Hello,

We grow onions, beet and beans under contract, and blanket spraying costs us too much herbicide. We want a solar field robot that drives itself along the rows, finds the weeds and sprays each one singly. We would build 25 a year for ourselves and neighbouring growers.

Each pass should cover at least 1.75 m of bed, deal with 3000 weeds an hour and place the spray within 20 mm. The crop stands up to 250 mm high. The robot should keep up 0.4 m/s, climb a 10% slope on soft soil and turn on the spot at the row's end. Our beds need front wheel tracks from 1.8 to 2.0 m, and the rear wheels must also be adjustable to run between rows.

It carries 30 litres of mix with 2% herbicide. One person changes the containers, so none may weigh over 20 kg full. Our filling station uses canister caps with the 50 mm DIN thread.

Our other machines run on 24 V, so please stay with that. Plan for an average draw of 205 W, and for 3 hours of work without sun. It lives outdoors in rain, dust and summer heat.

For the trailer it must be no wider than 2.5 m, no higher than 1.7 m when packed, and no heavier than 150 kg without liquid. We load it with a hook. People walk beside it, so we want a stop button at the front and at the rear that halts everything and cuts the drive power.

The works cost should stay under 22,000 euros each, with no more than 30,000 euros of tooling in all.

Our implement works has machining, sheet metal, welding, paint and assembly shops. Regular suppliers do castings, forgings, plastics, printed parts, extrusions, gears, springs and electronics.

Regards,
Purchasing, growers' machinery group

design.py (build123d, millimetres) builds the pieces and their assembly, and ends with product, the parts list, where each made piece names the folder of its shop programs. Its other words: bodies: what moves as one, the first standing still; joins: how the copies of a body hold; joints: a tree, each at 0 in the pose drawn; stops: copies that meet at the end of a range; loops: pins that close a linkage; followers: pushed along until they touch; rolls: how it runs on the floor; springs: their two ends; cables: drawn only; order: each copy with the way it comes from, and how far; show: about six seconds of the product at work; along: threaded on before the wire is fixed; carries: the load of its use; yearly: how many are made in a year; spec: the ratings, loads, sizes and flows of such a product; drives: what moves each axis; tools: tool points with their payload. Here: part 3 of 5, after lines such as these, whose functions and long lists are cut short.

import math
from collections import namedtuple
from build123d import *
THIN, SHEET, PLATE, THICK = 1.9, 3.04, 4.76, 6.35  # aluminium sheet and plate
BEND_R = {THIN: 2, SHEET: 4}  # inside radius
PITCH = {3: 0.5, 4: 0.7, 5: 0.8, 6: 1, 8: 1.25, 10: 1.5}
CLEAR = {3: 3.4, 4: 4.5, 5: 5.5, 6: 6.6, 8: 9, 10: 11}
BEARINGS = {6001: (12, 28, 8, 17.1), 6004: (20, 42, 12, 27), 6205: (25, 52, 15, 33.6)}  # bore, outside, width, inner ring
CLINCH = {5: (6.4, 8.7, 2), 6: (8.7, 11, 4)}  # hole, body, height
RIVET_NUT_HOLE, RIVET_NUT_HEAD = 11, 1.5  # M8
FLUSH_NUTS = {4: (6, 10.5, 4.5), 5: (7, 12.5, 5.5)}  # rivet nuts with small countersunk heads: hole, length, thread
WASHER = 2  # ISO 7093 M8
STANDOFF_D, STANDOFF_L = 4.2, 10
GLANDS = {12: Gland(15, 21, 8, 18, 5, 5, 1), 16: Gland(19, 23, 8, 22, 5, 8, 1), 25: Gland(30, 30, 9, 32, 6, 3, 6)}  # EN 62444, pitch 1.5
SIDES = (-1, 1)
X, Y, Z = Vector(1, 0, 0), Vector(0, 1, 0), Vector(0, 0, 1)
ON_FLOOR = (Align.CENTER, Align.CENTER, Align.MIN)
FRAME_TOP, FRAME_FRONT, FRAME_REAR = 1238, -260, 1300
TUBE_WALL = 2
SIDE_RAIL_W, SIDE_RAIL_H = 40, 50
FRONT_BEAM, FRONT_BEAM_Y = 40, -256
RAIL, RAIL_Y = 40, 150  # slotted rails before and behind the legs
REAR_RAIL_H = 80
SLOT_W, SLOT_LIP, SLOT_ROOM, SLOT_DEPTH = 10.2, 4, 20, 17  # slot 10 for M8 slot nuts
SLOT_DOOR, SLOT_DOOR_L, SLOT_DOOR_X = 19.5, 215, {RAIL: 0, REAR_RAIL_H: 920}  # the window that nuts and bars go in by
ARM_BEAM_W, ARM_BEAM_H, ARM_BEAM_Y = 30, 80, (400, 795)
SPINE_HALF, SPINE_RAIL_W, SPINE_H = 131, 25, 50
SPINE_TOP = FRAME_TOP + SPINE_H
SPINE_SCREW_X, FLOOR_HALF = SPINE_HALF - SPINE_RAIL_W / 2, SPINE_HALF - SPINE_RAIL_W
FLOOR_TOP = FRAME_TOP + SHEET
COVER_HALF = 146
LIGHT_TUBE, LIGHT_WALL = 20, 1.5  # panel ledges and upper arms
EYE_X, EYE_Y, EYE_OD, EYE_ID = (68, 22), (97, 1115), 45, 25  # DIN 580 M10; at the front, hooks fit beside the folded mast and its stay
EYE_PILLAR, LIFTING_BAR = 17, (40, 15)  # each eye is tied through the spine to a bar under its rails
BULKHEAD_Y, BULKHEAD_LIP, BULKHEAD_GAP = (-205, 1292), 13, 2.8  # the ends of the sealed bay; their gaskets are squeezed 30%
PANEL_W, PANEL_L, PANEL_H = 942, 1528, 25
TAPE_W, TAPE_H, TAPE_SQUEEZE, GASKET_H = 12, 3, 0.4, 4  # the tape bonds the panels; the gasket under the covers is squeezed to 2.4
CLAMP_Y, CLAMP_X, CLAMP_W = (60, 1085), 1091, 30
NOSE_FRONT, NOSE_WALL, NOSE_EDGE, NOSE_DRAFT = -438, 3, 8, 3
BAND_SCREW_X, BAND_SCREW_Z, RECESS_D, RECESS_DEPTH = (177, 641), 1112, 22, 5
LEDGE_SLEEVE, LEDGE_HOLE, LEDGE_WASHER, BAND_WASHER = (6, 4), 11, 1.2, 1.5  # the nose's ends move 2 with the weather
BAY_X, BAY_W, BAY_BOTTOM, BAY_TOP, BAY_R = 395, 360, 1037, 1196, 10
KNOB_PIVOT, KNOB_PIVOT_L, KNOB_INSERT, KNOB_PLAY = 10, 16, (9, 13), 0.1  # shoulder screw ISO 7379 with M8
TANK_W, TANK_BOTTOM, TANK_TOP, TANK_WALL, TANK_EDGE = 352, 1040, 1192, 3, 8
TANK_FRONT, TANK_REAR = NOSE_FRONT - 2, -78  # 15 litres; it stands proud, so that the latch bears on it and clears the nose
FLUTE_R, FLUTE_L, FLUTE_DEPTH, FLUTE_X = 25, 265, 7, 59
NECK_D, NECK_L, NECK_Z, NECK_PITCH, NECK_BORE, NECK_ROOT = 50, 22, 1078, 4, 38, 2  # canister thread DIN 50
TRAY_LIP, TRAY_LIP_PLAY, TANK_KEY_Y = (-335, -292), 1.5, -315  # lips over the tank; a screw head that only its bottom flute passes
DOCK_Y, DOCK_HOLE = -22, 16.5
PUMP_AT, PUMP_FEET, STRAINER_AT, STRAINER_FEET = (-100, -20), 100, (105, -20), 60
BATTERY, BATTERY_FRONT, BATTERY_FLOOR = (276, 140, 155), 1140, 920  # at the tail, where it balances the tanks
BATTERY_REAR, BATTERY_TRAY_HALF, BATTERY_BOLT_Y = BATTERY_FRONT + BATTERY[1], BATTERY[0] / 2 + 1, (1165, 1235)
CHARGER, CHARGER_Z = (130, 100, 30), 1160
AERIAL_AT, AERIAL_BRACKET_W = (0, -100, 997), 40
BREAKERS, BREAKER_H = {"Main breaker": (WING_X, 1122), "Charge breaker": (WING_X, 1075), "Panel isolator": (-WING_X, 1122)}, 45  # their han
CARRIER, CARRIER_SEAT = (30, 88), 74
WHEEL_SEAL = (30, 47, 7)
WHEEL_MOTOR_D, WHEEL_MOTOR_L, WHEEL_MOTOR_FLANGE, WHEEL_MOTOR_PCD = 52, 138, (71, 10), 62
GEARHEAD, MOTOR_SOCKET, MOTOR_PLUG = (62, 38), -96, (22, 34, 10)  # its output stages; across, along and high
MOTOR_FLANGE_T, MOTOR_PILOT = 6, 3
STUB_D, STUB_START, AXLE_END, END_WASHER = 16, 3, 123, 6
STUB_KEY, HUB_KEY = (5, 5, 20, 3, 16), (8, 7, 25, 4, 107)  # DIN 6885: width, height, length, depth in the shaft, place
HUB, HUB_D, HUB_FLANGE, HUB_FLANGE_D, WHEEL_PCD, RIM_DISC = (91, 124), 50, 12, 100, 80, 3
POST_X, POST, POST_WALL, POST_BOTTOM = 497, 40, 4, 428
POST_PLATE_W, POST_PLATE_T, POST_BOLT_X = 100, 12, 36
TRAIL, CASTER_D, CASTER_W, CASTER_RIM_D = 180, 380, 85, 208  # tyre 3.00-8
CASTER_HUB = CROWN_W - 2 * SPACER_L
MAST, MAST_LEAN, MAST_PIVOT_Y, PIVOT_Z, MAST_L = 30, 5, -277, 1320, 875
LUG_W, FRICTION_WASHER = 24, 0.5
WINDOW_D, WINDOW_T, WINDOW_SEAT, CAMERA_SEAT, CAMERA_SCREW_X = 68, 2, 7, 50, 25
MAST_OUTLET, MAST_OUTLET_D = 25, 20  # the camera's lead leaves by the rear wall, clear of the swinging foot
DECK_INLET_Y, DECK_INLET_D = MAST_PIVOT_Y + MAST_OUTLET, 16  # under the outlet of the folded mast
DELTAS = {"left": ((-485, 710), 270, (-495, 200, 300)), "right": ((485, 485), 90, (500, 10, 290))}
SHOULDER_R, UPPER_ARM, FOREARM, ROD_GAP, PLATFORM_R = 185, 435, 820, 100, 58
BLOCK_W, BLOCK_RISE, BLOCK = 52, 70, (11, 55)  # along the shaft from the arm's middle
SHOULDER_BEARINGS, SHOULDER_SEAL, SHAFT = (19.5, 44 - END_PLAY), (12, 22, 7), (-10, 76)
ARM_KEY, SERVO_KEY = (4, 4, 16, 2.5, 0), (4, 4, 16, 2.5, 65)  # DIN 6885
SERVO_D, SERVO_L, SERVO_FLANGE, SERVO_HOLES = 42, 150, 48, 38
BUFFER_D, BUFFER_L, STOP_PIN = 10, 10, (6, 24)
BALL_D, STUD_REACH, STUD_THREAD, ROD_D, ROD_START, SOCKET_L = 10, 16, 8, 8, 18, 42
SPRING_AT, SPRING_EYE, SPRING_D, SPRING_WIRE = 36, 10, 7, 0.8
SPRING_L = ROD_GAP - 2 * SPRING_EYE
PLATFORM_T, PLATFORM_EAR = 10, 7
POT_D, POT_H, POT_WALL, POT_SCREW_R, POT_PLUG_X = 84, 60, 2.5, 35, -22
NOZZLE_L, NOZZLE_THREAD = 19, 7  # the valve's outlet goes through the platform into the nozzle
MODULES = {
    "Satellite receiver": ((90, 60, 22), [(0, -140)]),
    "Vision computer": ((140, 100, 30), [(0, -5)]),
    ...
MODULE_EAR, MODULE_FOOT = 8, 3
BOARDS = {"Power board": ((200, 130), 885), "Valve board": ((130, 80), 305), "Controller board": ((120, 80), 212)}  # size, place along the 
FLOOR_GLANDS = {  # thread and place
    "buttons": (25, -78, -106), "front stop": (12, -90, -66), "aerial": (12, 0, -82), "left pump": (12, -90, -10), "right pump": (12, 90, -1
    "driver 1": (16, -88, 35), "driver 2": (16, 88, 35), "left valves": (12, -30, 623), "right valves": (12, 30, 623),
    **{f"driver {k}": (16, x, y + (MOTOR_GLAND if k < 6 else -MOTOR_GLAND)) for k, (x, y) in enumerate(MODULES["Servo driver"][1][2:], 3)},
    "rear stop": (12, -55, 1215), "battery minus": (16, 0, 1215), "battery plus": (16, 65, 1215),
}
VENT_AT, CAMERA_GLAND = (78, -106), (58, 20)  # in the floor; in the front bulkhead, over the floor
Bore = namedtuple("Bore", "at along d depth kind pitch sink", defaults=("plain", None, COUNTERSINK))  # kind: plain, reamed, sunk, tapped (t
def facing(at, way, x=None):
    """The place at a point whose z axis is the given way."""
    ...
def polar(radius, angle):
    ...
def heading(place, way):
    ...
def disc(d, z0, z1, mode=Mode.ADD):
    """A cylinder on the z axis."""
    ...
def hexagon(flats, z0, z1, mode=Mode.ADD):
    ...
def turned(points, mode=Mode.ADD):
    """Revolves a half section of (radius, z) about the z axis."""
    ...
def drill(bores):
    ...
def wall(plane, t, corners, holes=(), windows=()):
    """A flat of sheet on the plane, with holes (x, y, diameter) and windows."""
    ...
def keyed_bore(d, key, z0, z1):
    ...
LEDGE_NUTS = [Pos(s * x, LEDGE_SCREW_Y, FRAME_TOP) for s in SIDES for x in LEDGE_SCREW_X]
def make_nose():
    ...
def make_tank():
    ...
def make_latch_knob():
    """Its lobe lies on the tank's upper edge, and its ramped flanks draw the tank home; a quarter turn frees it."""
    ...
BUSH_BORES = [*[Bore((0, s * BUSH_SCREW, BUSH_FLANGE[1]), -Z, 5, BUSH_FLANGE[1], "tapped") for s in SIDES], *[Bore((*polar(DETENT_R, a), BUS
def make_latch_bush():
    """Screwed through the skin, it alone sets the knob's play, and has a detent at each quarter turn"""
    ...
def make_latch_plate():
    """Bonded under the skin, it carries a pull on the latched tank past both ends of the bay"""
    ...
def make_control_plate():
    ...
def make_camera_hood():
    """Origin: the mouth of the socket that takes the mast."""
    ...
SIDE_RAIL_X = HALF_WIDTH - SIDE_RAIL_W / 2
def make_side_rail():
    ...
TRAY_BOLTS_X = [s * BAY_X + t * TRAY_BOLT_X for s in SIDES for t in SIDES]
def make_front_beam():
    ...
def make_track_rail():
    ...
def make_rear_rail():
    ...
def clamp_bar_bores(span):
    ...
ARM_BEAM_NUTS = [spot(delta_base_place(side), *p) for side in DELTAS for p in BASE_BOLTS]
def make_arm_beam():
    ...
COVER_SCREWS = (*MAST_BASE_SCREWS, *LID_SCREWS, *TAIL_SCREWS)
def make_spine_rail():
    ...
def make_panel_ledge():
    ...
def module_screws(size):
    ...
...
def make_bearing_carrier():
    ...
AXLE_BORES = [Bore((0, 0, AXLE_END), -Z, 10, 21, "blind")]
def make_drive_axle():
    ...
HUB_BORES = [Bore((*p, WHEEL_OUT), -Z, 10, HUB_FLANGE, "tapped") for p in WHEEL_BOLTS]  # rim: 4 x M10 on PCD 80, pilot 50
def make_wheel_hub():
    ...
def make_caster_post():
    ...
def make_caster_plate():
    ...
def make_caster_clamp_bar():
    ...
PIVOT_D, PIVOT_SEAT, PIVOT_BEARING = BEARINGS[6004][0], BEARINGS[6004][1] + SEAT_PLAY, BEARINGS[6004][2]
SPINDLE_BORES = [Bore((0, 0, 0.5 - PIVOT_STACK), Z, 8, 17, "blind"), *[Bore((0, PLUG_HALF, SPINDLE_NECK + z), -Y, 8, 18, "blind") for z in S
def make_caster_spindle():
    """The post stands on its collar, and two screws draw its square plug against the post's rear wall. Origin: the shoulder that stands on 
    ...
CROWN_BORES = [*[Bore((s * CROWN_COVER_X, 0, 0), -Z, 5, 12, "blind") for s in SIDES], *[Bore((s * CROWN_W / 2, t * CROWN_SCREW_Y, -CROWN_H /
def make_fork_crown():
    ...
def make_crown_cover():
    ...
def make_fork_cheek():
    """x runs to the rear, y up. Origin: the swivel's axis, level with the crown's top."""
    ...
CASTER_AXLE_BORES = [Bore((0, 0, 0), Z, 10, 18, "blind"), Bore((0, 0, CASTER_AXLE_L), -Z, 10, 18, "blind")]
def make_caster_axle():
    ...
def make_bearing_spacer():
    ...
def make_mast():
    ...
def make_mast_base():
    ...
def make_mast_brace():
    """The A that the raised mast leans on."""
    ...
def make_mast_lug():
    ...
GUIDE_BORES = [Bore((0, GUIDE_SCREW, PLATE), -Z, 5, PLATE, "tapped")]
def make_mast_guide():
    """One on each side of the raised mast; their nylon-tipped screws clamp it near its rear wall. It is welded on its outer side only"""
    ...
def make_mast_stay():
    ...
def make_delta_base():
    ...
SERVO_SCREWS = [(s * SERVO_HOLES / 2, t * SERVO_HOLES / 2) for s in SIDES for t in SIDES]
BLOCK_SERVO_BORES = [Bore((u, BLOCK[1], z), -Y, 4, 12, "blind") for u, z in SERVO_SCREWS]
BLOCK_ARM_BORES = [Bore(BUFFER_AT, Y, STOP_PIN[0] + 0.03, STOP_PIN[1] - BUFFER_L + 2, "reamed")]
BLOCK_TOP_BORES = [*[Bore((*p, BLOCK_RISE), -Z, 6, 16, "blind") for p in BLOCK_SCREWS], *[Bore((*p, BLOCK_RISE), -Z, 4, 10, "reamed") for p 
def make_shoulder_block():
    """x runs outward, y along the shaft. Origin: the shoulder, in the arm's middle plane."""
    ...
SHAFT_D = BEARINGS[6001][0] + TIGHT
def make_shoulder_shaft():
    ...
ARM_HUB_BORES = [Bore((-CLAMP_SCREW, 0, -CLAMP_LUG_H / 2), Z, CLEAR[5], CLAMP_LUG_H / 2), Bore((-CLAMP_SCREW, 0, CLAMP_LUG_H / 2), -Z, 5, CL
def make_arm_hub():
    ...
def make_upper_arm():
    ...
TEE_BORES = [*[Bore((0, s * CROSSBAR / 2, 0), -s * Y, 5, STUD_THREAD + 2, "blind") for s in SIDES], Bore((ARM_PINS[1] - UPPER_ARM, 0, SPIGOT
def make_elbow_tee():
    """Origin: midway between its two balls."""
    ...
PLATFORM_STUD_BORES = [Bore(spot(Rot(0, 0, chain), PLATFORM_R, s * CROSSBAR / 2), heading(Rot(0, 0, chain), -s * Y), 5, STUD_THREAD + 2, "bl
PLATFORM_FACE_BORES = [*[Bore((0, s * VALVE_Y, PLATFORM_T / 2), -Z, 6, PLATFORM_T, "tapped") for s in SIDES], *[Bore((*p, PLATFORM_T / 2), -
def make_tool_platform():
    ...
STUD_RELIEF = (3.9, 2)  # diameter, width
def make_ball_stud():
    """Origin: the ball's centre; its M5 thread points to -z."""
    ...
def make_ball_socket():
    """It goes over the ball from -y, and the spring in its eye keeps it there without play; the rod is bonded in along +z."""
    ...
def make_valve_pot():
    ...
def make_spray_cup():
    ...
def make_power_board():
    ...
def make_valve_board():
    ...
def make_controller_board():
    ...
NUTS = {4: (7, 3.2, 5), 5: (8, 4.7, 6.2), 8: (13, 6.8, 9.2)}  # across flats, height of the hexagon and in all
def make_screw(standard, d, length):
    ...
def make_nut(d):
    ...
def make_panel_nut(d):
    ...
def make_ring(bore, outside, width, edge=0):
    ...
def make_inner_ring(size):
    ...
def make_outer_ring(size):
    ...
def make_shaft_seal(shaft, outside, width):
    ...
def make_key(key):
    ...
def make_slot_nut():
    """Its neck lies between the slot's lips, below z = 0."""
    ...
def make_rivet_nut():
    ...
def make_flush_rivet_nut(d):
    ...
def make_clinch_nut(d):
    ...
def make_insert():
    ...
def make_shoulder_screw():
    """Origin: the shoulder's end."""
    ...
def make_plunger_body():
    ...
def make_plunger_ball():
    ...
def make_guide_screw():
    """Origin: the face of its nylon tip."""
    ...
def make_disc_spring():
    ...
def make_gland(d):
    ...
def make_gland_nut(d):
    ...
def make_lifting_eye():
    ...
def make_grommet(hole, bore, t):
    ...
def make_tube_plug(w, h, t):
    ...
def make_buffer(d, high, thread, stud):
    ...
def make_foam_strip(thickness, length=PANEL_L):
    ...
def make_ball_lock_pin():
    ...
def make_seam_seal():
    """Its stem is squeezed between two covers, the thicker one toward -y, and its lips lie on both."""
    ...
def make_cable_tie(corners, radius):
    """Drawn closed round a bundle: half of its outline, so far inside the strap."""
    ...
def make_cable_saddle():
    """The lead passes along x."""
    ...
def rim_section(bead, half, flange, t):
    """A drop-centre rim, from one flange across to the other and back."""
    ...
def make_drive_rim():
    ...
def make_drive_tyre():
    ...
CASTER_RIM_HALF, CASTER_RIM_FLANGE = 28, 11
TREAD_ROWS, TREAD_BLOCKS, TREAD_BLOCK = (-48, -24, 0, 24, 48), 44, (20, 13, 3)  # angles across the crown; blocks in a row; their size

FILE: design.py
def make_caster_rim():
    with BuildPart() as rim:
        turned(rim_section(CASTER_RIM_D / 2, CASTER_RIM_HALF, CASTER_RIM_FLANGE, 3))
        disc(CASTER_RIM_D - 33, -2, 2)
        disc(52, 1 - CASTER_HUB / 2, CASTER_HUB / 2 - 1)
        with PolarLocations(CASTER_RIM_D / 4 + 4, 14):  # ribs
            Box(CASTER_RIM_D / 2 - 40, 4, 14)
        disc(BEARINGS[6004][3] + 0.1, -CASTER_HUB, CASTER_HUB, Mode.SUBTRACT)
    return rim.part


def make_caster_tyre():
    radius, bead, (length, width, high) = CASTER_D / 2, CASTER_RIM_D / 2, TREAD_BLOCK
    crown = lambda a, sunk=0: (radius - CASTER_W / 2 + polar(CASTER_W / 2 - sunk, a)[0], polar(CASTER_W / 2 - sunk, a)[1])
    block = Solid.make_box(high + 1, length, width, Plane((CASTER_W / 2 - high - 1.3, -length / 2, -width / 2)))
    rows = [Rot(0, 0, 180 * k / TREAD_BLOCKS) * Pos(radius - CASTER_W / 2, 0) * Rot(0, a, 0) for k, a in enumerate(TREAD_ROWS)]  # staggered
    with BuildPart() as tyre:
        with BuildSketch(Plane.XZ):
            for under, mode in ((0, Mode.ADD), (5, Mode.SUBTRACT)):
                with BuildLine():
                    Polyline(*[crown(a, under + high - 1) for a in range(-60, 61, 24)])
                    for s in SIDES:
                        ThreePointArc(crown(60 * s, under + high - 1), crown(90 * s, under), crown(125 * s, under))
                    foot = [crown(125, under), (bead + CASTER_RIM_FLANGE + 1, CASTER_RIM_HALF - under), (bead - under, CASTER_RIM_HALF - under)]
                    Polyline(*foot, *[(r, -z) for r, z in foot[::-1]])
                make_face(mode=mode)
        revolve(axis=Axis.Z)
        add([Rot(0, 0, 360 * k / TREAD_BLOCKS) * row * block for row in rows for k in range(TREAD_BLOCKS)], clean=False)
    return tyre.part


def make_wheel_motor():
    """Brake, encoder, motor and gearhead in one case, with a flush socket on top of its tail."""
    face, tail, r, (flange, flange_t), (gear, gear_l) = CARRIER[0], CARRIER[0] - WHEEL_MOTOR_L, WHEEL_MOTOR_D / 2, WHEEL_MOTOR_FLANGE, GEARHEAD
    with BuildPart() as motor:
        turned([(0, tail), (r - 4, tail), (r - 4, tail + 24), (r, tail + 24), (r, face - gear_l), (gear / 2, face - gear_l), (gear / 2, face - flange_t), (flange / 2, face - flange_t), (flange / 2, face),
                (r - 0.02, face), (r - 0.02, face + MOTOR_PILOT), (r - 4, face + MOTOR_PILOT), (r - 4, face), (13.05, face), (13.05, face - 4), (15.05, face - 4), (15.05, -2), (0, -2)])
        with Locations(facing((r, 0, MOTOR_SOCKET), -X, Y)):
            Box(MOTOR_PLUG[0], 20, 9, align=ON_FLOOR)
            Box(16, 12, 5, align=ON_FLOOR, mode=Mode.SUBTRACT)
        drill([Bore((*p, face), -Z, 5, flange_t - 1) for p in WHEEL_MOTOR_SCREWS])
    return motor.part


def make_motor_plug():
    """Origin: the mouth of its socket; its lead leaves along +y."""
    with BuildPart() as plug:
        with Locations((0, MOTOR_PLUG[1] / 2 - 10)):
            add(make_case(*MOTOR_PLUG))
        Box(16, 12, 9)
    return plug.part


def make_wheel_motor_output():
    with BuildPart() as output:
        disc(30, -1.95, CARRIER[0] - 4.05)
        disc(26, 0, CARRIER[0])
        keyed_bore(STUB_D + 0.03, STUB_KEY, STUB_START - 1, CARRIER[0])
    return output.part


SERVO_SOCKET = (-SERVO_D / 2 - 12, 0, BLOCK[1] + SERVO_L - 14)


def make_shoulder_motor():
    face, r = BLOCK[1], SERVO_D / 2
    with BuildPart() as motor:
        with BuildSketch(Plane.XY.offset(face)):
            RectangleRounded(SERVO_FLANGE, SERVO_FLANGE, 4)
        extrude(amount=MOTOR_FLANGE_T)
        turned([(0, face), (11.5, face), (11.5, face - MOTOR_PILOT), (13.98, face - MOTOR_PILOT), (13.98, face), (r, face), (r, face + 52), (r - 1, face + 52), (r - 1, face + 100), (r, face + 100), (r, face + SERVO_L, 3), (0, face + SERVO_L)])
        with Locations(facing(SERVO_SOCKET, X)):
            disc(19, 0, 16)  # M16 hybrid socket: 3 poles of 20 A and 12 of 3 A
        disc(20.1, face, SHAFT[1], Mode.SUBTRACT)
        disc(24.1, face + 4, SHAFT[1] + 4, Mode.SUBTRACT)
        drill([Bore((*p, face), Z, CLEAR[4], MOTOR_FLANGE_T) for p in SERVO_SCREWS])
    return motor.part


def make_shoulder_motor_output():
    with BuildPart() as output:
        disc(20, BLOCK[1], SHAFT[1])
        disc(24, BLOCK[1] + 4.05, SHAFT[1] + 3.95)
        keyed_bore(SHAFT_D + 0.03, SERVO_KEY, BLOCK[1], SHAFT[1] + 1)
    return output.part


def make_forearm_rod():
    with BuildPart() as rod:
        disc(ROD_D, ROD_START, FOREARM - ROD_START)
        disc(ROD_D - 2, 0, FOREARM, Mode.SUBTRACT)
    return rod.part


def make_rod_spring():
    return make_ring(SPRING_D - 2 * SPRING_WIRE, SPRING_D, SPRING_L)


# ================================================================ bought: supply, sensors and dosing
LAMINATE_TOP, CELL, JUNCTION_AT = PANEL_H - 1.2, 125, (-PANEL_W / 2 + 110, PANEL_L / 2 - 75)


def make_panel_frame():
    with BuildPart() as frame:
        Box(PANEL_W, PANEL_L, PANEL_H, align=ON_FLOOR)
        Box(PANEL_W - 24, PANEL_L - 24, PANEL_H, align=ON_FLOOR, mode=Mode.SUBTRACT)
        with Locations((0, 0, 1.5)):
            Box(PANEL_W - 3, PANEL_L - 3, LAMINATE_TOP - 6, align=ON_FLOOR, mode=Mode.SUBTRACT)
        with Locations((0, 0, LAMINATE_TOP - 3)):
            Box(PANEL_W - 3, PANEL_L - 3, 3, align=ON_FLOOR, mode=Mode.SUBTRACT)
    return frame.part


def make_panel_laminate():
    with BuildPart() as laminate:
        with Locations((0, 0, LAMINATE_TOP - 3)):
            Box(PANEL_W - 6, PANEL_L - 6, 3, align=ON_FLOOR)
        with BuildSketch(Plane.XY.offset(LAMINATE_TOP)):
            with GridLocations(CELL + 4, CELL + 10, 7, 11):
                Rectangle(CELL, CELL + 6)
        extrude(amount=0.3)
    return laminate.part


def make_case(w, l, h, radius=4):
    with BuildPart() as case:
        Box(w, l, h, align=ON_FLOOR)
        fillet(case.edges().filter_by(Axis.Z), radius)
    return case.part


BATTERY_POSTS = [(s * 90, 40, BATTERY[2] + 10) for s in SIDES]
POST_COVERS = {"Post boot": (26, 26, 30), "Post fuse": (44, 32, 36)}


def make_battery():
    with BuildPart() as battery:
        Box(*BATTERY, align=ON_FLOOR)
        fillet(battery.edges(), 4)
        with Locations(*BATTERY_POSTS):
            disc(16, -10, 0)
            disc(8, -12, 0, Mode.SUBTRACT)
    return battery.part


def make_post_cover(name):
    """With its bolt and the ring lugs under it. Origin: the top of the post."""
    with BuildPart() as cover:
        with Locations((0, 0, -9.5)):
            add(make_case(*POST_COVERS[name], 8))
        disc(18, -10, 0, Mode.SUBTRACT)
        disc(8, -10, 0)
    return cover.part


TERMINAL = (10, 9)  # depth and height of a module's row of plugs


def make_module(size, screw=3):
    w, l, h = size
    with BuildPart() as module:
        add(make_case(w, l + 2 * MODULE_EAR, MODULE_FOOT, 2))
        add(make_case(w, l, h, 2))
        with Locations(*[(0, s * (l / 2 - TERMINAL[0]), h) for s in SIDES]):  # keyed plugs, or covered studs
            Box(w - 10, *TERMINAL, align=ON_FLOOR)
        with Locations(*[(x, 0, h) for x in range(8 - w // 2, w // 2 - 4, 10)]):  # fins
            Box(2, l - 4 * TERMINAL[0], 2, align=ON_FLOOR)
        drill([Bore((*p, 0), Z, CLEAR[screw], MODULE_FOOT) for p in module_screws(size)])
    return module.part


def make_fitting(profile):
    """A round unit that is held in a hole: z = 0 is the face that seats."""
    with BuildPart() as fitting:
        turned([(0, profile[0][1]), *profile, (0, profile[-1][1])])
    return fitting.part


def make_stop_button():
    with BuildPart() as body:
        turned([(0, -45), (10, -45), (10, -13), (11, -13), (11, 0), (15, 0), (15, 9, 1), (9.1, 9), (9.1, -2), (0, -2)])
    return body.part


STATION, STATION_EAR = (64, 64, 52), 46


def make_stop_station():
    """Origin: the seat of its button; its back plate lies toward -y."""
    w, l, h = STATION
    with BuildPart() as station:
        with Locations((0, 0, -h)):
            add(make_case(w, l, h, 6))
        turned([(0, 0), (15, 0), (15, 9, 1), (0, 9)])
        disc(18.2, -2, 9, Mode.SUBTRACT)
        wall(Plane.XZ.offset(l / 2 - 1), 9, oblong(w / 2 - 6, -h, -h + 18, 0))
        wall(Plane.XZ.offset(l / 2 + 4), 4, oblong(STATION_EAR + 12, -h - 14, -h + 16), [(s * STATION_EAR, -h, CLEAR[8]) for s in SIDES])
    return station.part


def make_camera():
    with BuildPart() as camera:
        Box(29, 29, 30, align=ON_FLOOR)
        with BuildSketch():
            SlotOverall(2 * CAMERA_SCREW_X + 9, 30)
        extrude(amount=-2)
        turned([(0, -2), (13, -2), (13, -12), (15, -12), (15, -36), (12, -36), (0, -34)])  # lens
        disc(12, 30, 38)  # socket
        drill([Bore((s * CAMERA_SCREW_X, 0, -2), Z, 3.2, 2) for s in SIDES])
    return camera.part


def make_tank_cap():
    """Origin: the neck's mouth."""
    with BuildPart() as cap:
        turned([(NECK_D / 2, 4 - NECK_L), (30, 4 - NECK_L), (30, 4, 2), (7, 4), (7, 25), (6, 26), (3, 26), (3, 0), (NECK_D / 2, 0)])
    return cap.part


def make_dock_socket():
    seat = DOCK_Y - TANK_REAR - NECK_L - 26
    with BuildPart() as socket:
        turned([(2, -22), (5, -22), (5, -10), (8, -10), (8, 0), (13, 0), (13, 26), (11.5, 26), (7.1, 20), (7.1, seat), (2, seat)])
    return socket.part


PORT_Z = 22


def footed_unit(span, w):
    with BuildPart() as foot:
        add(make_case(span + 12, w, 3))
        drill([Bore((s * span / 2, 0, 0), Z, CLEAR[4], 3) for s in SIDES])
    return foot.part


def make_pump():
    with BuildPart() as pump:
        add(footed_unit(PUMP_FEET, 30))
        with Locations((22, 0, 0)):
            add(make_case(36, 40, 44))  # diaphragm head
        with Locations(facing((0, 0, PORT_Z - 3), X)):
            disc(34, -40, 6)
        with Locations(facing((22, 0, PORT_Z), Y), *[Pos(22, s * 9, 24) for s in SIDES]):  # one inlet, two outlets
            disc(10, 0, 28)
    return pump.part


def make_strainer():
    with BuildPart() as strainer:
        add(footed_unit(STRAINER_FEET, 24))
        turned([(0, 0), (18, 0), (18, 34), (16, 34), (16, 70, 8), (0, 70)])
        with Locations(*[facing((s * 8, 0, PORT_Z), Y) for s in SIDES]):
            disc(10, 0, 28)
    return strainer.part


VALVE_H, VALVE_OUTLET = POT_H + 10, PLATFORM_T + NOZZLE_THREAD


def make_dosing_valve():
    with BuildPart() as valve:
        turned([(1, -VALVE_OUTLET), (3, -VALVE_OUTLET), (3, 0), (9.5, 0), (9.5, 46), (5.5, 48), (5.5, VALVE_H), (2, VALVE_H), (2, 50), (1, 50)])
        hexagon(19.2, 0, 6)
        disc(2, 0, 6, Mode.SUBTRACT)
    return valve.part


def make_nozzle():
    with BuildPart() as nozzle:
        turned([(0, 0), (4.5, 0), (4.5, NOZZLE_L - 5), (2, NOZZLE_L), (0, NOZZLE_L)])
        hexagon(10, 0, 9)
        disc(6, 0, NOZZLE_THREAD + 0.6, Mode.SUBTRACT)
        disc(2, 0, NOZZLE_L, Mode.SUBTRACT)
    return nozzle.part


# ================================================================ parts list
def thread(d, z0, z1, male=False, pitch=None, at=(0, 0)):
    return {"male": male, "d": d, "pitch": pitch or PITCH[d], "from": [*at, z0], "to": [*at, z1]}


def made(make, material, finish, bores=(), **more):
    threads = [{"male": False, "d": b.d, "pitch": b.pitch or PITCH[b.d], "from": list(b.at), "to": list(Vector(b.at) + Vector(b.along) * b.depth)} for b in bores if b.kind in ("tapped", "blind")]
    return make, {"folder": make.__name__.removeprefix("make_"), "material": material, "finish": finish, **({"threads": threads} if threads else {}), **more}


def bought(make, name, material=None, finish=None, grams=None, *threads, **more):
    facts = {"bought": name, "material": material, "finish": finish, "grams": grams, "threads": list(threads), **more}
    return make, {word: fact for word, fact in facts.items() if fact}


PROFILE, BAR, FOLDED, STAINLESS = "aluminium 6063-T6", "aluminium 6061-T6", "aluminium 5052-H32", "stainless steel 304"
BLACK, GREEN, SLATE, BRIGHT = "#1b1d21 paint", "#35c42f paint", "#343a46 plastic", "aluminium"
WHEEL_MOTOR = "brushless servo gearmotor 62 mm, 24 V 160 W, 3500 rpm, planetary 169:1, 50 N m, hollow keyed output, with encoder and spring-applied brake that slips at 29 N m at the output, IP65"
SHOULDER_MOTOR = "brushless servo gearmotor 42 mm, 24 V 100 W, low-backlash planetary 30:1, 6 N m, hollow keyed output, with absolute multi-turn encoder and spring-applied brake, IP65"
DRIVE_WHEEL, CASTER_WHEEL = "pneumatic wheel 4.00-10, lug tread, 470 x 110, four-hole rim", "pneumatic wheel 3.00-8, grey, 380 x 85, ball bearings, bore 20"
PANEL, BALL_PLUNGER = "framed lightweight solar panel 36 V 190 W, 1528 x 942 x 25", "smooth-bodied ball plunger 8 x 9, stainless, 10 to 20 N"
STOP_BUTTON, STOP_STATION = "emergency stop button 22 mm, 40 mm head, one-piece, twist release, 2 NC", "emergency stop station, 40 mm head, twist release, 2 NC, IP65"
MUSHROOM = [(9, 3), (9, 15), (20, 15, 1.5), (19, 32, 5)]
SCREWS = {f"{kind} screw {'' if standard == 'TAPPING' else 'M'}{d}x{length}": (standard, d, length) for kind, standard, sizes in (
    ("Cap", "ISO4762", [(3, 6), (4, 12), (4, 16), (5, 10), (5, 20), (5, 55), (5, 65), (6, 20), (8, 12), (8, 16), (8, 25), (8, 55)]),
    ("Button", "ISO7380", [(4, 8), (4, 16), (5, 10), (5, 12), (5, 16), (5, 20), (6, 12), (8, 16), (8, 20), (8, 80), (10, 20)]),
    ("Countersunk", "ISO10642", [(6, 20)]), ("Hexagon", "ISO4017", [(10, 16), (10, 20), (10, 35)]), ("Tapping", "TAPPING", [(2.9, 9.5), (3.5, 22)])) for d, length in sizes}

PIECES = {
    "Side rail": made(make_side_rail, PROFILE, BLACK),
    "Front beam": made(make_front_beam, PROFILE, BLACK),
    "Track rail": made(make_track_rail, PROFILE, BLACK),
    "Rear rail": made(make_rear_rail, PROFILE, BLACK),
    "Arm beam": made(make_arm_beam, PROFILE, BLACK),
    "Spine rail": made(make_spine_rail, PROFILE, BLACK),
    "Panel ledge": made(make_panel_ledge, PROFILE, BLACK),
    "Spine floor": made(make_spine_floor, FOLDED, BLACK, FLOOR_BORES),
    "Front bulkhead": made(make_front_bulkhead, FOLDED, BLACK),
    "Rear bulkhead": made(make_rear_bulkhead, FOLDED, BLACK),
    "Eye pillar": made(make_eye_pillar, "stainless steel 303", "stainless steel", PILLAR_BORES),
    "Lifting bar": made(make_lifting_bar, BAR, "black anodised aluminium"),
    "Spine lid": made(make_spine_lid, FOLDED, BLACK),
    "Tail plate": made(make_tail_plate, FOLDED, BLACK),
    "Spine nose": made(make_spine_nose, "PA12", SLATE),
    "Spine tail": made(make_spine_tail, "PA12", SLATE),
    "Deck fascia": made(make_deck_fascia, FOLDED, "#4a525e paint"),
    "Panel clamp": made(make_panel_clamp, FOLDED, BRIGHT),
    "Nose": made(make_nose, "ASA", SLATE),
    "Tank": made(make_tank, "HDPE", SLATE, threads=[{"male": True, "d": NECK_D, "pitch": NECK_PITCH, "from": [0, TANK_REAR + NECK_ROOT, NECK_Z], "to": [0, TANK_REAR + NECK_L, NECK_Z]}]),
    "Latch knob": made(make_latch_knob, "PA12", "black plastic"),
    "Latch bush": made(make_latch_bush, BAR, "black anodised aluminium", BUSH_BORES),
    "Latch plate": made(make_latch_plate, FOLDED, BRIGHT),
    "Control plate": made(make_control_plate, FOLDED, "white paint"),
    "Tank tray": made(make_tank_tray, FOLDED, BLACK),
    "Inner nose bracket": made(make_inner_nose_bracket, FOLDED, BLACK),
    "Outer nose bracket": made(make_outer_nose_bracket, FOLDED, BLACK),
    "Dock bracket": made(make_dock_bracket, FOLDED, BLACK),
    "Battery tray": made(make_battery_tray, FOLDED, BLACK),

    "Battery strap": made(make_battery_strap, FOLDED, BRIGHT),
    "Aerial bracket": made(make_aerial_bracket, FOLDED, BLACK),
    "Leg bracket A": made(make_leg_bracket_a, FOLDED, GREEN),
    "Leg bracket B": made(make_leg_bracket_b, FOLDED, GREEN),
    "Tab block": made(make_tab_block, BAR, BRIGHT),
    "Leg sleeve": made(make_leg_sleeve, STAINLESS, "stainless steel"),
    "Leg clamp bar": made(make_leg_clamp_bar, "mild steel S235", "zinc steel", clamp_bar_bores(LEG_CLAMP_SPAN)),
    "Leg": made(make_leg, BAR, BLACK),
    "Motor tube": made(make_motor_tube, BAR, BLACK, MOTOR_TUBE_BORES),
    "Motor cap": made(make_motor_cap, "acetal (POM)", "black plastic"),
    "Bearing carrier": made(make_bearing_carrier, BAR, "black anodised aluminium", CARRIER_BORES),
    "Drive axle": made(make_drive_axle, "steel C45", "zinc steel", AXLE_BORES),
    "Wheel hub": made(make_wheel_hub, "steel C45", "zinc steel", HUB_BORES),
    "Caster post": made(make_caster_post, BAR, BLACK),
    "Caster plate": made(make_caster_plate, BAR, BLACK),
    "Caster clamp bar": made(make_caster_clamp_bar, "mild steel S235", "zinc steel", clamp_bar_bores(2 * POST_BOLT_X)),
    "Caster spindle": made(make_caster_spindle, "stainless steel 303", "stainless steel", SPINDLE_BORES),
    "Fork crown": made(make_fork_crown, BAR, "#3a3f47 paint", CROWN_BORES),
    "Crown cover": made(make_crown_cover, FOLDED, "#3a3f47 paint"),
    "Fork cheek": made(make_fork_cheek, BAR, "#3a3f47 paint"),
    "Caster axle": made(make_caster_axle, "stainless steel 303", "stainless steel", CASTER_AXLE_BORES),
    "Bearing spacer": made(make_bearing_spacer, "stainless steel 303", "stainless steel"),
    "Mast": made(make_mast, PROFILE, BLACK),
    "Mast base": made(make_mast_base, FOLDED, "#343a46 paint"),
    "Mast brace": made(make_mast_brace, FOLDED, "#343a46 paint"),
    "Mast lug": made(make_mast_lug, FOLDED, "#343a46 paint"),
    "Mast guide": made(make_mast_guide, FOLDED, "#343a46 paint", GUIDE_BORES),
    "Mast stay": made(make_mast_stay, FOLDED, BLACK),
    "Camera hood": made(make_camera_hood, "PA12", "#7fdc3c paint"),
    "Delta base": made(make_delta_base, BAR, BRIGHT),
    "Shoulder block": made(make_shoulder_block, BAR, BRIGHT, [*BLOCK_SERVO_BORES, *BLOCK_ARM_BORES, *BLOCK_TOP_BORES]),
    "Shoulder shaft": made(make_shoulder_shaft, "stainless steel 303", "stainless steel"),
    "Arm hub": made(make_arm_hub, BAR, BRIGHT, ARM_HUB_BORES),
    "Upper arm": made(make_upper_arm, PROFILE, BRIGHT),
    "Elbow tee": made(make_elbow_tee, BAR, BRIGHT, TEE_BORES),
    "Ball stud": made(make_ball_stud, "stainless steel 303", "stainless steel", threads=[thread(5, -STUD_REACH - STUD_RELIEF[1], -STUD_REACH - STUD_THREAD, True)]),
    "Ball socket": made(make_ball_socket, "PA12", "grey plastic"),
    "Tool platform": made(make_tool_platform, BAR, BRIGHT, [*PLATFORM_STUD_BORES, *PLATFORM_FACE_BORES]),
    "Valve pot": made(make_valve_pot, "PA12", "black plastic"),
    "Spray cup": made(make_spray_cup, "PA12", "black plastic"),
    "Rod spring": made(make_rod_spring, STAINLESS, "stainless steel"),
    "Power board": made(make_power_board, "FR4", "green"),
    "Valve board": made(make_valve_board, "FR4", "green"),
    "Controller board": made(make_controller_board, "FR4", "green"),

    "Drive rim": bought(make_drive_rim, DRIVE_WHEEL, "mild steel S235", "#9db4c8 paint", 2300),
    "Drive tyre": bought(make_drive_tyre, DRIVE_WHEEL, "rubber", "black rubber", 3200),
    "Caster rim": bought(make_caster_rim, CASTER_WHEEL, "PA6", "#b4c0cc plastic", 750),
    "Caster tyre": bought(make_caster_tyre, CASTER_WHEEL, "rubber", "#b4b4ae rubber", 1300),
    "Caster wheel bearings": bought(lambda: make_ring(PIVOT_D, BEARINGS[6004][3], CASTER_HUB, 0.5), CASTER_WHEEL, "bearing steel", "steel", 150),
    "Wheel motor": bought(make_wheel_motor, WHEEL_MOTOR, "steel", "blackened steel", 2300, *[thread(5, CARRIER[0], CARRIER[0] + 1 - WHEEL_MOTOR_FLANGE[1], at=p) for p in WHEEL_MOTOR_SCREWS]),
    "Motor plug": bought(make_motor_plug, "keyed flat angle plug of the wheel motor, 3 poles of 15 A and 8 of 2 A, sealed and latching", "PA6", "black plastic", 20),
    "Wheel motor output": bought(make_wheel_motor_output, WHEEL_MOTOR, "steel", "steel", 130),
    "Shoulder motor": bought(make_shoulder_motor, SHOULDER_MOTOR, "steel", "black paint", 1080),
    "Shoulder motor output": bought(make_shoulder_motor_output, SHOULDER_MOTOR, "steel", "steel", 40),
    **{f"Bearing {size} inner": bought(lambda size=size: make_inner_ring(size), f"BEARING {size}") for size in BEARINGS},
    **{f"Bearing {size} outer": bought(lambda size=size: make_outer_ring(size), f"BEARING {size}") for size in BEARINGS},
    "Wheel seal": bought(lambda: make_shaft_seal(*WHEEL_SEAL), "rotary shaft seal 30 x 47 x 7, type A, nbr", "rubber", "black rubber", 15),
    "Shoulder seal": bought(lambda: make_shaft_seal(*SHOULDER_SEAL), "rotary shaft seal 12 x 22 x 7, type A, nbr", "rubber", "black rubber", 4),
    "Seal sleeve": bought(lambda: make_ring(BEARINGS[6205][0], WHEEL_SEAL[0], HUB[0] - CARRIER_SHOULDER, 0.4), "hardened and ground inner ring IR 25 x 30 x 12", "bearing steel", "steel", 20),
    "Hub key": bought(lambda: make_key(HUB_KEY), "parallel key DIN6885 A 8 x 7 x 25, steel C45", "steel C45", "bright steel", 10),
    "Axle key": bought(lambda: make_key(STUB_KEY), "parallel key DIN6885 A 5 x 5 x 20, steel C45", "steel C45", "bright steel", 3.7),
    "Shoulder key": bought(lambda: make_key(ARM_KEY), "parallel key DIN6885 A 4 x 4 x 16, steel C45", "steel C45", "bright steel", 1.9),
    "Forearm rod": bought(make_forearm_rod, f"pultruded carbon tube 8 x 6, cut to {FOREARM - 2 * ROD_START}", "carbon fibre", "#26282b plastic", 27),
    "Stop pin": bought(lambda: make_ring(0, *STOP_PIN, 0.5), "hardened dowel pin 6 m6 x 24, steel, ISO 8734", "hardened steel, 60 HRC", "ground steel", 5.3),
    "Shoulder buffer": bought(lambda: make_ring(STOP_PIN[0] + 0.05, BUFFER_D, BUFFER_L), "polyurethane buffer sleeve 10 x 6 x 10, 90 Shore A", "polyurethane rubber", "black rubber", 0.6),
    "Mast rest": bought(lambda: make_buffer(20, PIVOT_Z - MAST / 2 - SPINE_TOP - THIN, 5, 10), "rubber buffer 20 x 15 with stud M5", "rubber", "black rubber", 10, thread(5, 0, -10, True)),
    "Panel frame": bought(make_panel_frame, PANEL, "aluminium", "#5a6068 paint", 1050),
    "Panel laminate": bought(make_panel_laminate, PANEL, "silicon laminate", "#1c2a38 paint", 7300),
    "Panel junction box": bought(lambda: make_case(90, 70, 16), PANEL, "ABS", "black plastic", 120),
    "Glazing tape": bought(lambda: make_foam_strip(TAPE_H), f"double-sided adhesive foam glazing tape 12 x 3, cut to {PANEL_L}", "foam", "black rubber", 10),
    "Cover gasket": bought(lambda: make_foam_strip(GASKET_H), f"closed-cell EPDM foam strip 12 x 4, adhesive on one side, cut to {PANEL_L}", "foam", "black rubber", 11),
    "Bulkhead gasket": bought(lambda: make_foam_strip(GASKET_H, 2 * FLOOR_HALF), f"closed-cell EPDM foam strip 12 x 4, adhesive on one side, cut to {2 * FLOOR_HALF}", "foam", "black rubber", 1.5),
    "Battery": bought(make_battery, "lithium iron phosphate battery 25.6 V 27 Ah, 60 A, 120 A for 10 s, with protection board and thermistor, IP67", "ABS", "dark grey plastic", 7000, *[thread(8, z, z - 12, at=p) for *p, z in BATTERY_POSTS]),
    **{name: bought(lambda name=name: make_post_cover(name), sold_as, "PA6", f"{colour} plastic", grams, thread(8, 0, -10, True)) for name, sold_as, colour, grams in (
        ("Post boot", "terminal bolt M8 with insulating boot", "black", 20), ("Post fuse", "twin terminal fuse M8, 58 V, 125 A and 25 A, with insulating cover", "red", 90))},
    **{name: bought(lambda: make_fitting([(4, -22), (5, -10), (8, -10), (8, 0), (18, 0), (18, BREAKER_H, 3)]), f"sealed isolating switch with resettable fuse {rating}, M16 bush", "PA6", "black plastic", 90, thread(16, 0, -10, True, 1))
       for name, rating in zip(BREAKERS, ("48 V 100 A", "48 V 20 A", "65 V 15 A, two poles"))},
    "Solar charger": bought(lambda: make_module(CHARGER, 4), "solar charge controller MPPT 75 V 15 A for 24 V, fused, potted, IP67", "aluminium", "blue paint", 600),
    **{name: bought(lambda name=name: make_module(MODULES[name][0]), *facts) for name, *facts in (
        ("Servo driver", "brushless servo driver 24 V, 10 A, 20 A peak, CANopen, brake output, safe stop input (SS1, then torque off)", "aluminium", "aluminium", 120),
        ("Brake chopper", "shunt regulator with its braking resistor, switches at 30 V, 10 A for 5 s", "aluminium", "aluminium", 170),
        ("Safety relay", "two-channel safety relay 24 V 2 W, monitored start and feedback loop, two outputs at once and two after 0.5 s", "PA6", "yellow plastic", 220),
        ("Contactor", "sealed DC contactor, breaks 120 A at 48 V, coil 24 V 3 W, with mirror contact", "PA6", "black plastic", 190),
        ("Vision computer", "fanless vision computer 12 V 18 W for up to 75 C, with CAN, wireless LAN and mobile modem", "aluminium", "dark grey paint", 650),
        ("Satellite receiver", "RTK receiver with compass and inertial sensor 5 V 2 W", "aluminium", "aluminium", 130))},
    "Antenna dome": bought(lambda: make_fitting([(8, -14), (8, 0), (30, 0), (29, 14, 10), (19, 38, 12)]), "RTK satellite antenna, stud mount M16 with gasket", "ASA", "white plastic", 110, thread(16, 0, -14, True, 1)),
    "Stub aerial": bought(lambda: make_fitting([(6, -10), (6, 0), (10, 0), (10, 14), (7, 20), (6, 115, 4)]), "wireless LAN and mobile network aerial, stud mount M12", "ASA", "grey plastic", 35, thread(12, 0, -10, True, 1)),
    "Camera": bought(make_camera, "colour megapixel camera 12 V 3 W with wide-angle lens", "aluminium", "black paint", 110),
    "Camera window": bought(lambda: make_ring(0, WINDOW_D, WINDOW_T), "glass window 68 x 2", "glass", "clear", 18),
    "Stop button": bought(make_stop_button, STOP_BUTTON, "PA6", "yellow plastic", 30, thread(22, 0, -13, True, 1.5)),
    "Stop button head": bought(lambda: make_fitting(MUSHROOM), STOP_BUTTON, "PA6", "red plastic", 14),
    "Stop station": bought(make_stop_station, STOP_STATION, "PC", "dark grey plastic", 150),
    "Stop station head": bought(lambda: make_fitting(MUSHROOM), STOP_STATION, "PA6", "red plastic", 14),
    "Push button": bought(lambda: make_fitting([(5, -22), (5, -12), (6, -12), (6, 0), (7.5, 0), (7, 2), (4.5, 2), (4.5, 4, 1)]), "sealed piezo push button 12 mm, 24 V", "aluminium", "black paint", 8, thread(12, 0, -12, True, 1)),
    "Power button": bought(lambda: make_fitting([(7, -26), (7, -12), (8, -12), (8, 0), (9.5, 0), (9, 2), (6, 2), (6, 4, 1)]), "sealed piezo standby button 16 mm, 24 V", "aluminium", "black paint", 14, thread(16, 0, -12, True, 1)),
    "Valve plug": bought(lambda: make_fitting([(6, -9), (6, 0), (8, 0), (8, 4), (7, 4), (7, 20), (4, 28)]), "panel connector M12, 4 poles, with its cable plug", "brass", "nickel", 18, thread(12, 0, -9, True, 1)),
    "Tank cap": bought(make_tank_cap, "canister cap 50 mm with gasket, one-way vent, pick-up tube and dry-break plug", "PP", "black plastic", 35, thread(NECK_D, 0, 4 - NECK_L, False, NECK_PITCH)),
    "Dock socket": bought(make_dock_socket, "dry-break bulkhead socket M16, FKM seals, for 6 mm tube", "PP", "white plastic", 18, thread(16, 0, -10, True, 1)),
    "Pump": bought(make_pump, "diaphragm pump 24 V 8 W, 2 bar, with bypass, pressure sensor and two outlets for 6 mm tube", "PP", "dark grey plastic", 260),
    "Strainer": bought(make_strainer, "line strainer 100 mesh for 6 mm tube", "PP", "white plastic", 55),
    "Dosing valve": bought(make_dosing_valve, "solenoid dosing valve 2/2, normally closed, FKM seals, 24 V 2 W, M6 outlet, 6 mm push-in inlet", STAINLESS, "stainless steel", 45, thread(6, 0, -VALVE_OUTLET, True)),
    "Nozzle": bought(make_nozzle, "spot spray nozzle, female M6 with FKM seal and anti-drip check", STAINLESS, "stainless steel", 8, thread(6, 0, NOZZLE_THREAD + 0.6)),
    "Lifting eye": bought(make_lifting_eye, "lifting eye bolt DIN 580 M10", "steel", "black paint", 110, thread(10, 0, -17, True)),
    "Ball lock pin": bought(make_ball_lock_pin, "quick-release ball lock pin 8 x 40 with mushroom knob, stainless", STAINLESS, "stainless steel", 31),
    "Seam seal": bought(make_seam_seal, f"T-section EPDM gap seal for a 4 mm gap, cut to {2 * COVER_HALF}", "rubber", "black rubber", 17),
    "Arm tie": bought(lambda: make_cable_tie([(LIGHT_TUBE / 2, -LIGHT_TUBE / 2), (LIGHT_TUBE / 2, 15), (8, 16.6)], 0.05), "cable tie 3.6 x 200, UV-stable", "PA6", "black plastic", 0.6),
    "Hose tie": bought(lambda: make_cable_tie([(1, -1), (3.2, 7)], 3.05), "cable tie 3.6 x 140, UV-stable", "PA6", "black plastic", 0.4),
    "Lead tie": bought(lambda: make_cable_tie([(1.5, -1.5), (1.5, 1.5), (0, 6.5)], 2.55), "cable tie 3.6 x 100, UV-stable", "PA6", "black plastic", 0.3),
    "Cable saddle": bought(make_cable_saddle, "self-adhesive cable saddle 8 x 17", "PA6", "black plastic", 1),
    **{f"Cable gland M{d}": bought(lambda d=d: make_gland(d), f"cable gland M{d} x 1.5 with a seal for {size.ways} x {size.cable} mm, nylon, IP68", "PA6", "black plastic", round(d * d / 36), thread(d, 0, -size.thread, True, 1.5)) for d, size in GLANDS.items()},
    **{f"Gland nut M{d}": bought(lambda d=d: make_gland_nut(d), f"locknut for cable gland M{d} x 1.5, nylon", "PA6", "black plastic", d / 10, thread(d, 0, size.nut_high, False, 1.5)) for d, size in GLANDS.items()},
    "Breather": bought(lambda: make_fitting([(6, -8), (6, 0), (8.5, 0), (8.5, 7, 2)]), "screw-in membrane vent M12 x 1, IP68", "PA6", "black plastic", 2, thread(12, 0, -8, True, 1)),
    "Mast grommet": bought(lambda: make_grommet(DECK_INLET_D, 10, PLATE), "rubber grommet for a 16 mm hole, 5 mm panel", "rubber", "black rubber", 2),
    "Outlet grommet": bought(lambda: make_grommet(MAST_OUTLET_D, 16, TUBE_WALL), "rubber grommet for a 20 mm hole, 2 mm panel", "rubber", "black rubber", 1),
    "Rail plug": bought(lambda: make_tube_plug(SIDE_RAIL_W, SIDE_RAIL_H, TUBE_WALL), "ribbed tube plug 50 x 40", "LDPE", "black plastic", 10),
    "Post plug": bought(lambda: make_tube_plug(POST, POST, POST_WALL), "ribbed tube plug 40 x 40", "LDPE", "black plastic", 8),
    "Slot nut": bought(make_slot_nut, "sliding T-slot nut M8, slot 10", "zinc steel", "zinc steel", 12, thread(8, -3, 5.5)),
    **{f"Flush rivet nut M{d}": bought(lambda d=d: make_flush_rivet_nut(d), f"blind rivet nut M{d}, small countersunk head, sheet 0.5-3, steel", "zinc steel", "zinc steel", grams, thread(d, tapped - length, -length))
       for (d, (_, length, tapped)), grams in zip(FLUSH_NUTS.items(), (1.1, 1.6))},
    "Rivet nut": bought(make_rivet_nut, "blind rivet nut M8, flat head, sheet 0.5-3, steel", "zinc steel", "zinc steel", 6.7, thread(8, -8.5, -16.5)),
    **{f"Panel nut M{d}": bought(lambda d=d: make_panel_nut(d), f"thin panel nut M{d} x {pitch}", "brass", "nickel", d / 4, thread(d, 0, 3.5, False, pitch)) for d, pitch in ((12, 1), (16, 1), (22, 1.5))},
    **{f"Lock nut M{d}": bought(lambda d=d: make_nut(d), f"ISO10511 M{d}", STAINLESS, "stainless steel") for d in NUTS},
    **{f"Clinch nut M{d}": bought(lambda d=d: make_clinch_nut(d), f"CLINCH M{d}") for d in CLINCH},
    "Standoff": bought(lambda: make_ring(3, STANDOFF_D, STANDOFF_L), "STANDOFF M3x10"),
    "Knob insert": bought(make_insert, f"INSERT M8x{KNOB_INSERT[1]}"),
    "Knob screw": bought(make_shoulder_screw, "shoulder screw 10 x 16, M8, ISO 7379, stainless", STAINLESS, "stainless steel", 24, thread(8, 0, -KNOB_INSERT[1], True)),
    "Ball plunger body": bought(make_plunger_body, BALL_PLUNGER, STAINLESS, "stainless steel", 1.4),
    "Ball plunger ball": bought(make_plunger_ball, BALL_PLUNGER, STAINLESS, "stainless steel", 1.1),
    "Friction washer": bought(lambda: make_ring(8.4, LUG_W, FRICTION_WASHER), "self-adhesive friction washer 8.4 x 24 x 0.5, phenolic laminate", "phenolic laminate", "brown plastic", 0.3),
    "Disc spring": bought(make_disc_spring, "disc spring DIN 2093 A, 16 x 8.2 x 0.9, 1010 N, stainless", "stainless spring steel 301", "stainless steel", 1.05),
    "Guide screw": bought(make_guide_screw, "set screw with nylon tip M5 x 8, socket 2.5, stainless", STAINLESS, "stainless steel", 0.7, thread(5, 1.2, 8, True)),
    "Rubber washer": bought(lambda: make_ring(6.2, 12, BAND_WASHER), "EPDM washer M6, 12 x 1.5", "rubber", "black rubber", 0.2),
    "Ledge sleeve": bought(lambda: make_ring(4.2, *LEDGE_SLEEVE), "round spacer M4 x 4, plain, outside 6, stainless", STAINLESS, "stainless steel", 0.5),
    "Washer M4": bought(lambda: make_ring(4.3, 16, LEDGE_WASHER), "penny washer M4, 16 x 1.2", STAINLESS, "blackened steel", 1.8),
    "Washer M8": bought(lambda: make_ring(8.4, 24, 2), "large washer ISO 7093 M8 x 24", STAINLESS, "stainless steel", 6.3),
    "Washer M10": bought(lambda: make_ring(10.5, 40, END_WASHER), "shaft end washer 10.5 x 40 x 6", STAINLESS, "stainless steel", 55),
    "Dowel": bought(lambda: make_ring(0, 4, 14, 0.4), "ISO2338 4x14"),
    "Spring pin 4x20": bought(lambda: make_ring(2.4, 4, LIGHT_TUBE, 0.3), "slotted spring pin ISO 8752 4 x 20", "spring steel", "stainless steel", 1.2),
    **{name: bought(lambda size=size: make_screw(*size), f"{size[0]} {name.split()[-1]}", STAINLESS, "stainless steel") for name, size in SCREWS.items()},
}

# ================================================================ putting it together
# Each screw and stud that has no lock nut is set with medium threadlocker.
# A bearing's outer ring is glued with a retaining compound that lets it be drawn again.
PLACES = {piece: [] for piece in PIECES}
BODIES, JOINS, ORDER, SLOT_NUTS = {"frame": []}, [], [], []
JOINTS, STOPS, LOOPS, FOLLOWERS, SPRINGS, DRIVES, TOOLS, WHEELS, CABLES, FLOWS = [], [], [], [], [], [], [], [], [], []


def copy(piece, place, body="frame", **joins):
    """One more copy of a piece, on a body, joined to others: weld=..., press=..."""
    PLACES[piece].append(place)
    name = f"{piece}-{len(PLACES[piece])}"
    BODIES.setdefault(body, []).append(name)
    JOINS.extend([name, other, kind] for kind, others in joins.items() for other in ([others] if isinstance(others, str) else others))
    return name


def put(steps, names, way, travel):
    steps.append({"put": names, "from": list(way), "travel": travel} if any("put" in step for step in steps) else {"put": names})


def fit(steps, piece, place, body="frame", way=Z, travel=30, **joins):
    """Adds a copy and the step that brings it in; the way is the piece's own."""
    name = copy(piece, place, body, **joins)
    put(steps, [name], heading(place, way), travel)
    return name


def fit_all(steps, piece, places, body="frame", way=Z, travel=0, **joins):
    """Small parts that all come from one side."""
    names = [copy(piece, place, body, **joins) for place in places]
    put(steps, names, heading(places[0], way), travel or (SCREWS[piece][2] + 2 if piece in SCREWS else 20))
    return names


def fit_group(steps, name, group, way, travel):
    steps.append({"group": name, "steps": group})
    put(steps, ["@" + name], way, travel)


def fit_bearing(steps, size, place, way, travel, inner_body, outer_body, **inner_joins):
    rings = [copy(f"Bearing {size} inner", place, inner_body, **inner_joins), copy(f"Bearing {size} outer", place, outer_body)]
    put(steps, rings, heading(place, way), travel)
    return rings


def fit_key(steps, piece, shaft_place, shaft_d, key, body, shaft):
    return fit(steps, piece, shaft_place * facing((shaft_d / 2 - key[3], 0, key[4]), X, Z), body, travel=10, press=shaft)


def fit_in_slot(mouth, inward, piece="Slot nut", body="frame"):
    """It goes in by the rail's window, and slides to its place."""
    along = X * (SLOT_DOOR_X[RAIL if inward.Z else REAR_RAIL_H] - mouth.X)
    SLOT_NUTS.append({"put": [copy(piece, facing(mouth + inward * SLOT_LIP, inward, X), body)], "path": [list(along), list(inward * -60)]})


def fit_on_washers(screw, places):
    """From below; the wide washers keep sheet tabs from bending."""
    fit_all(ORDER, "Washer M8", [facing(p, -Z) for p in places])
    fit_all(ORDER, screw, [facing(Vector(p) - Z * WASHER, -Z) for p in places])


def fit_stop_screw(mouth, inward):
    fit_in_slot(mouth, inward)
    return fit(ORDER, "Cap screw M8x12", facing(mouth, -inward))


def fit_glands(d, places, t):
    """Through a wall of that thickness."""
    fit_all(ORDER, f"Cable gland M{d}", places, travel=90)
    fit_all(ORDER, f"Gland nut M{d}", [place * facing((0, 0, -t), -Z) for place in places], travel=10)


def joint(name, kind, on, moves, at, axis, **more):
    JOINTS.append({"name": name, "type": kind, "on": on, "moves": moves, "at": list(at), "axis": list(axis), **more})


def stop(name, at, *between):
    STOPS.append({"joint": name, "at": at, "between": list(between)})


def weld_frame():
    """TIG welded in a jig, then powder coated."""
    left = fit(ORDER, "Side rail", Pos(-SIDE_RAIL_X, 0, FRAME_TOP - SIDE_RAIL_H / 2) * Rot(0, 180, 0))
    beams = [fit(ORDER, "Front beam", Pos(0, FRONT_BEAM_Y, FRAME_TOP - FRONT_BEAM / 2), travel=60, weld=left),
             *[fit(ORDER, "Track rail", Pos(0, s * RAIL_Y, FRAME_TOP - RAIL / 2), travel=60, weld=left) for s in SIDES],
             *[fit(ORDER, "Arm beam", Pos(0, y, FRAME_TOP - ARM_BEAM_H / 2) * Rot(0, 0, turn), travel=90, weld=left) for y, turn in zip(ARM_BEAM_Y, (0, 180))],
             fit(ORDER, "Rear rail", Pos(0, FRAME_REAR - RAIL / 2, FRAME_TOP - REAR_RAIL_H / 2) * Rot(90, 0, 0), way=Y, travel=90, weld=left)]
    right = fit(ORDER, "Side rail", Pos(SIDE_RAIL_X, 0, FRAME_TOP - SIDE_RAIL_H / 2), way=X, weld=beams)
    rails = [fit(ORDER, "Spine rail", Pos(s * SPINE_SCREW_X, 0, FRAME_TOP + SPINE_H / 2), weld=beams) for s in SIDES]
    floor = fit(ORDER, "Spine floor", Pos(0, 0, FRAME_TOP), travel=60, weld=rails)
    for s in SIDES:
        fit(ORDER, "Panel ledge", Pos(s * (SPINE_HALF + LIGHT_TUBE / 2), 0, FRAME_TOP + LIGHT_TUBE / 2), travel=60, weld=beams)
    feet = [facing((0, y, FLOOR_TOP), -s * Y, s * X) for s, y in zip(SIDES, BULKHEAD_Y)]
    bulkheads = [fit(ORDER, f"{end} bulkhead", foot, way=Y, travel=60, weld=[floor, *rails]) for end, foot in zip(("Front", "Rear"), feet)]
    fit(ORDER, "Aerial bracket", facing((0, RAIL / 2 - RAIL_Y, AERIAL_AT[2]), Y, -X), weld=beams[1])
    fit_all(ORDER, "Rivet nut", [facing((x, FRONT_BEAM_Y, FRAME_TOP - FRONT_BEAM), -Z) for x in TRAY_BOLTS_X], crimp=beams[0])
    for y, beam in zip(ARM_BEAM_Y, beams[3:]):
        fit_all(ORDER, "Rivet nut", [facing((p.X, y, FRAME_TOP - ARM_BEAM_H), -Z) for p in ARM_BEAM_NUTS if round(p.Y) == y], crimp=beam)
    fit_all(ORDER, "Flush rivet nut M4", LEDGE_NUTS, crimp=beams[0])
    for s, spine, side in zip(SIDES, rails, (left, right)):
        fit_all(ORDER, "Flush rivet nut M5", [Pos(s * SPINE_SCREW_X, y, SPINE_TOP) for y in COVER_SCREWS], crimp=spine)
        fit_all(ORDER, "Rivet nut", [facing((s * SPINE_SCREW_X, y, FRAME_TOP), -Z) for y in BATTERY_BOLT_Y], crimp=spine)
        fit_all(ORDER, "Flush rivet nut M5", [Pos(s * CLAMP_X, y, FRAME_TOP) for y in CLAMP_Y], crimp=side)
    fit_all(ORDER, "Standoff", [Pos(u, y + v, FRAME_TOP) for size, y in BOARDS.values() for u, v in board_screws(size)], way=-Z, press=floor)
    for size in GLANDS:
        fit_glands(size, [facing((x, y, FRAME_TOP), -Z, X) for d, x, y in FLOOR_GLANDS.values() if d == size], SHEET)
    fit_glands(12, [feet[0] * Pos(-CAMERA_GLAND[0], CAMERA_GLAND[1], THIN)], THIN)
    fit(ORDER, "Breather", facing((*VENT_AT, FRAME_TOP), -Z))
    fit(ORDER, "Panel nut M12", Pos(*VENT_AT, FLOOR_TOP))
    for foot, plate in zip(feet, bulkheads):
        fit(ORDER, "Bulkhead gasket", foot * facing((0, PILLAR_L - BULKHEAD_GAP, THIN + BEND_R[THIN] + BULKHEAD_LIP / 2), Y, Z), glue=plate)
    for x, y in zip(EYE_X, EYE_Y):  # the pillars are bedded in sealant
        fit(ORDER, "Lifting bar", facing((0, y, FRAME_TOP), -Z, X))
        fit_all(ORDER, "Eye pillar", [Pos(s * x, y, FLOOR_TOP) for s in SIDES], travel=50)
        fit_all(ORDER, "Hexagon screw M10x35", [facing((s * x, y, FRAME_TOP - LIFTING_BAR[1]), -Z) for s in SIDES])
    for s, rail in zip(SIDES, (left, right)):
        fit(ORDER, "Rail plug", facing((s * SIDE_RAIL_X, FRAME_REAR, FRAME_TOP - SIDE_RAIL_H / 2), Y, X), press=rail)


def hang_trays():
    for s, side in zip(SIDES, DELTAS):
        steps, floor = [], Pos(s * BAY_X, 0, TANK_BOTTOM)
        tray = fit(steps, "Tank tray", floor * Pos(0, 0, -THIN))
        faces = [facing((s * x, NOSE_FRONT + RECESS_DEPTH + NOSE_WALL, BAND_SCREW_Z), Y, X * (s * toward)) for x, toward in zip(BAND_SCREW_X, (1, -1))]
        brackets = [fit(steps, f"{which} nose bracket", face, way=-X, weld=tray) for which, face in zip(("Inner", "Outer"), faces)]
        dock = facing((s * BAY_X, DOCK_Y, NECK_Z), Y, -X)
        fit(steps, "Dock bracket", dock, way=Y, weld=tray)
        for face, bracket in zip(faces, brackets):
            fit(steps, "Clinch nut M6", face * Pos(0, 0, SHEET), press=bracket)
        fit(steps, "Dock socket", dock * Rot(180, 0, 0))
        fit(steps, "Panel nut M16", dock * Pos(0, 0, SHEET))
        for piece, at, span in (("Pump", PUMP_AT, PUMP_FEET), ("Strainer", STRAINER_AT, STRAINER_FEET)):
            fit(steps, piece, floor * Pos(*at))
            feet = [floor * Pos(at[0] + t * span / 2, at[1]) for t in SIDES]
            fit_all(steps, "Cap screw M4x12", [foot * Pos(0, 0, 3) for foot in feet])
            fit_all(steps, "Lock nut M4", [foot * facing((0, 0, -THIN), -Z) for foot in feet])
        key = floor * Pos(FLUTE_X, TANK_KEY_Y)
        fit(steps, "Cap screw M5x10", key)
        fit(steps, "Lock nut M5", key * facing((0, 0, -THIN), -Z))
        bolts = [x for x in TRAY_BOLTS_X if x * s > 0]
        for x in bolts:
            fit_in_slot(Vector(x, -RAIL_Y, FRAME_TOP - RAIL), Z)
        fit_group(ORDER, f"{side} tray", steps, -Z, 60)
        fit_on_washers("Cap screw M8x16", [(x, -RAIL_Y, FRAME_TOP - RAIL - THIN) for x in bolts])
        fit_on_washers("Cap screw M8x25", [(x, FRONT_BEAM_Y, FRAME_TOP - FRONT_BEAM - RIVET_NUT_HEAD - THIN) for x in bolts])
    fit(ORDER, "Stub aerial", facing(AERIAL_AT, -Z))
    fit(ORDER, "Panel nut M12", Pos(AERIAL_AT) * Pos(0, 0, SHEET))

BATTERY_PLACE = Pos(0, BATTERY_FRONT + BATTERY[1] / 2, BATTERY_FLOOR)
CHARGER_PLACE = facing((0, BATTERY_FRONT, CHARGER_Z), Y, Z)
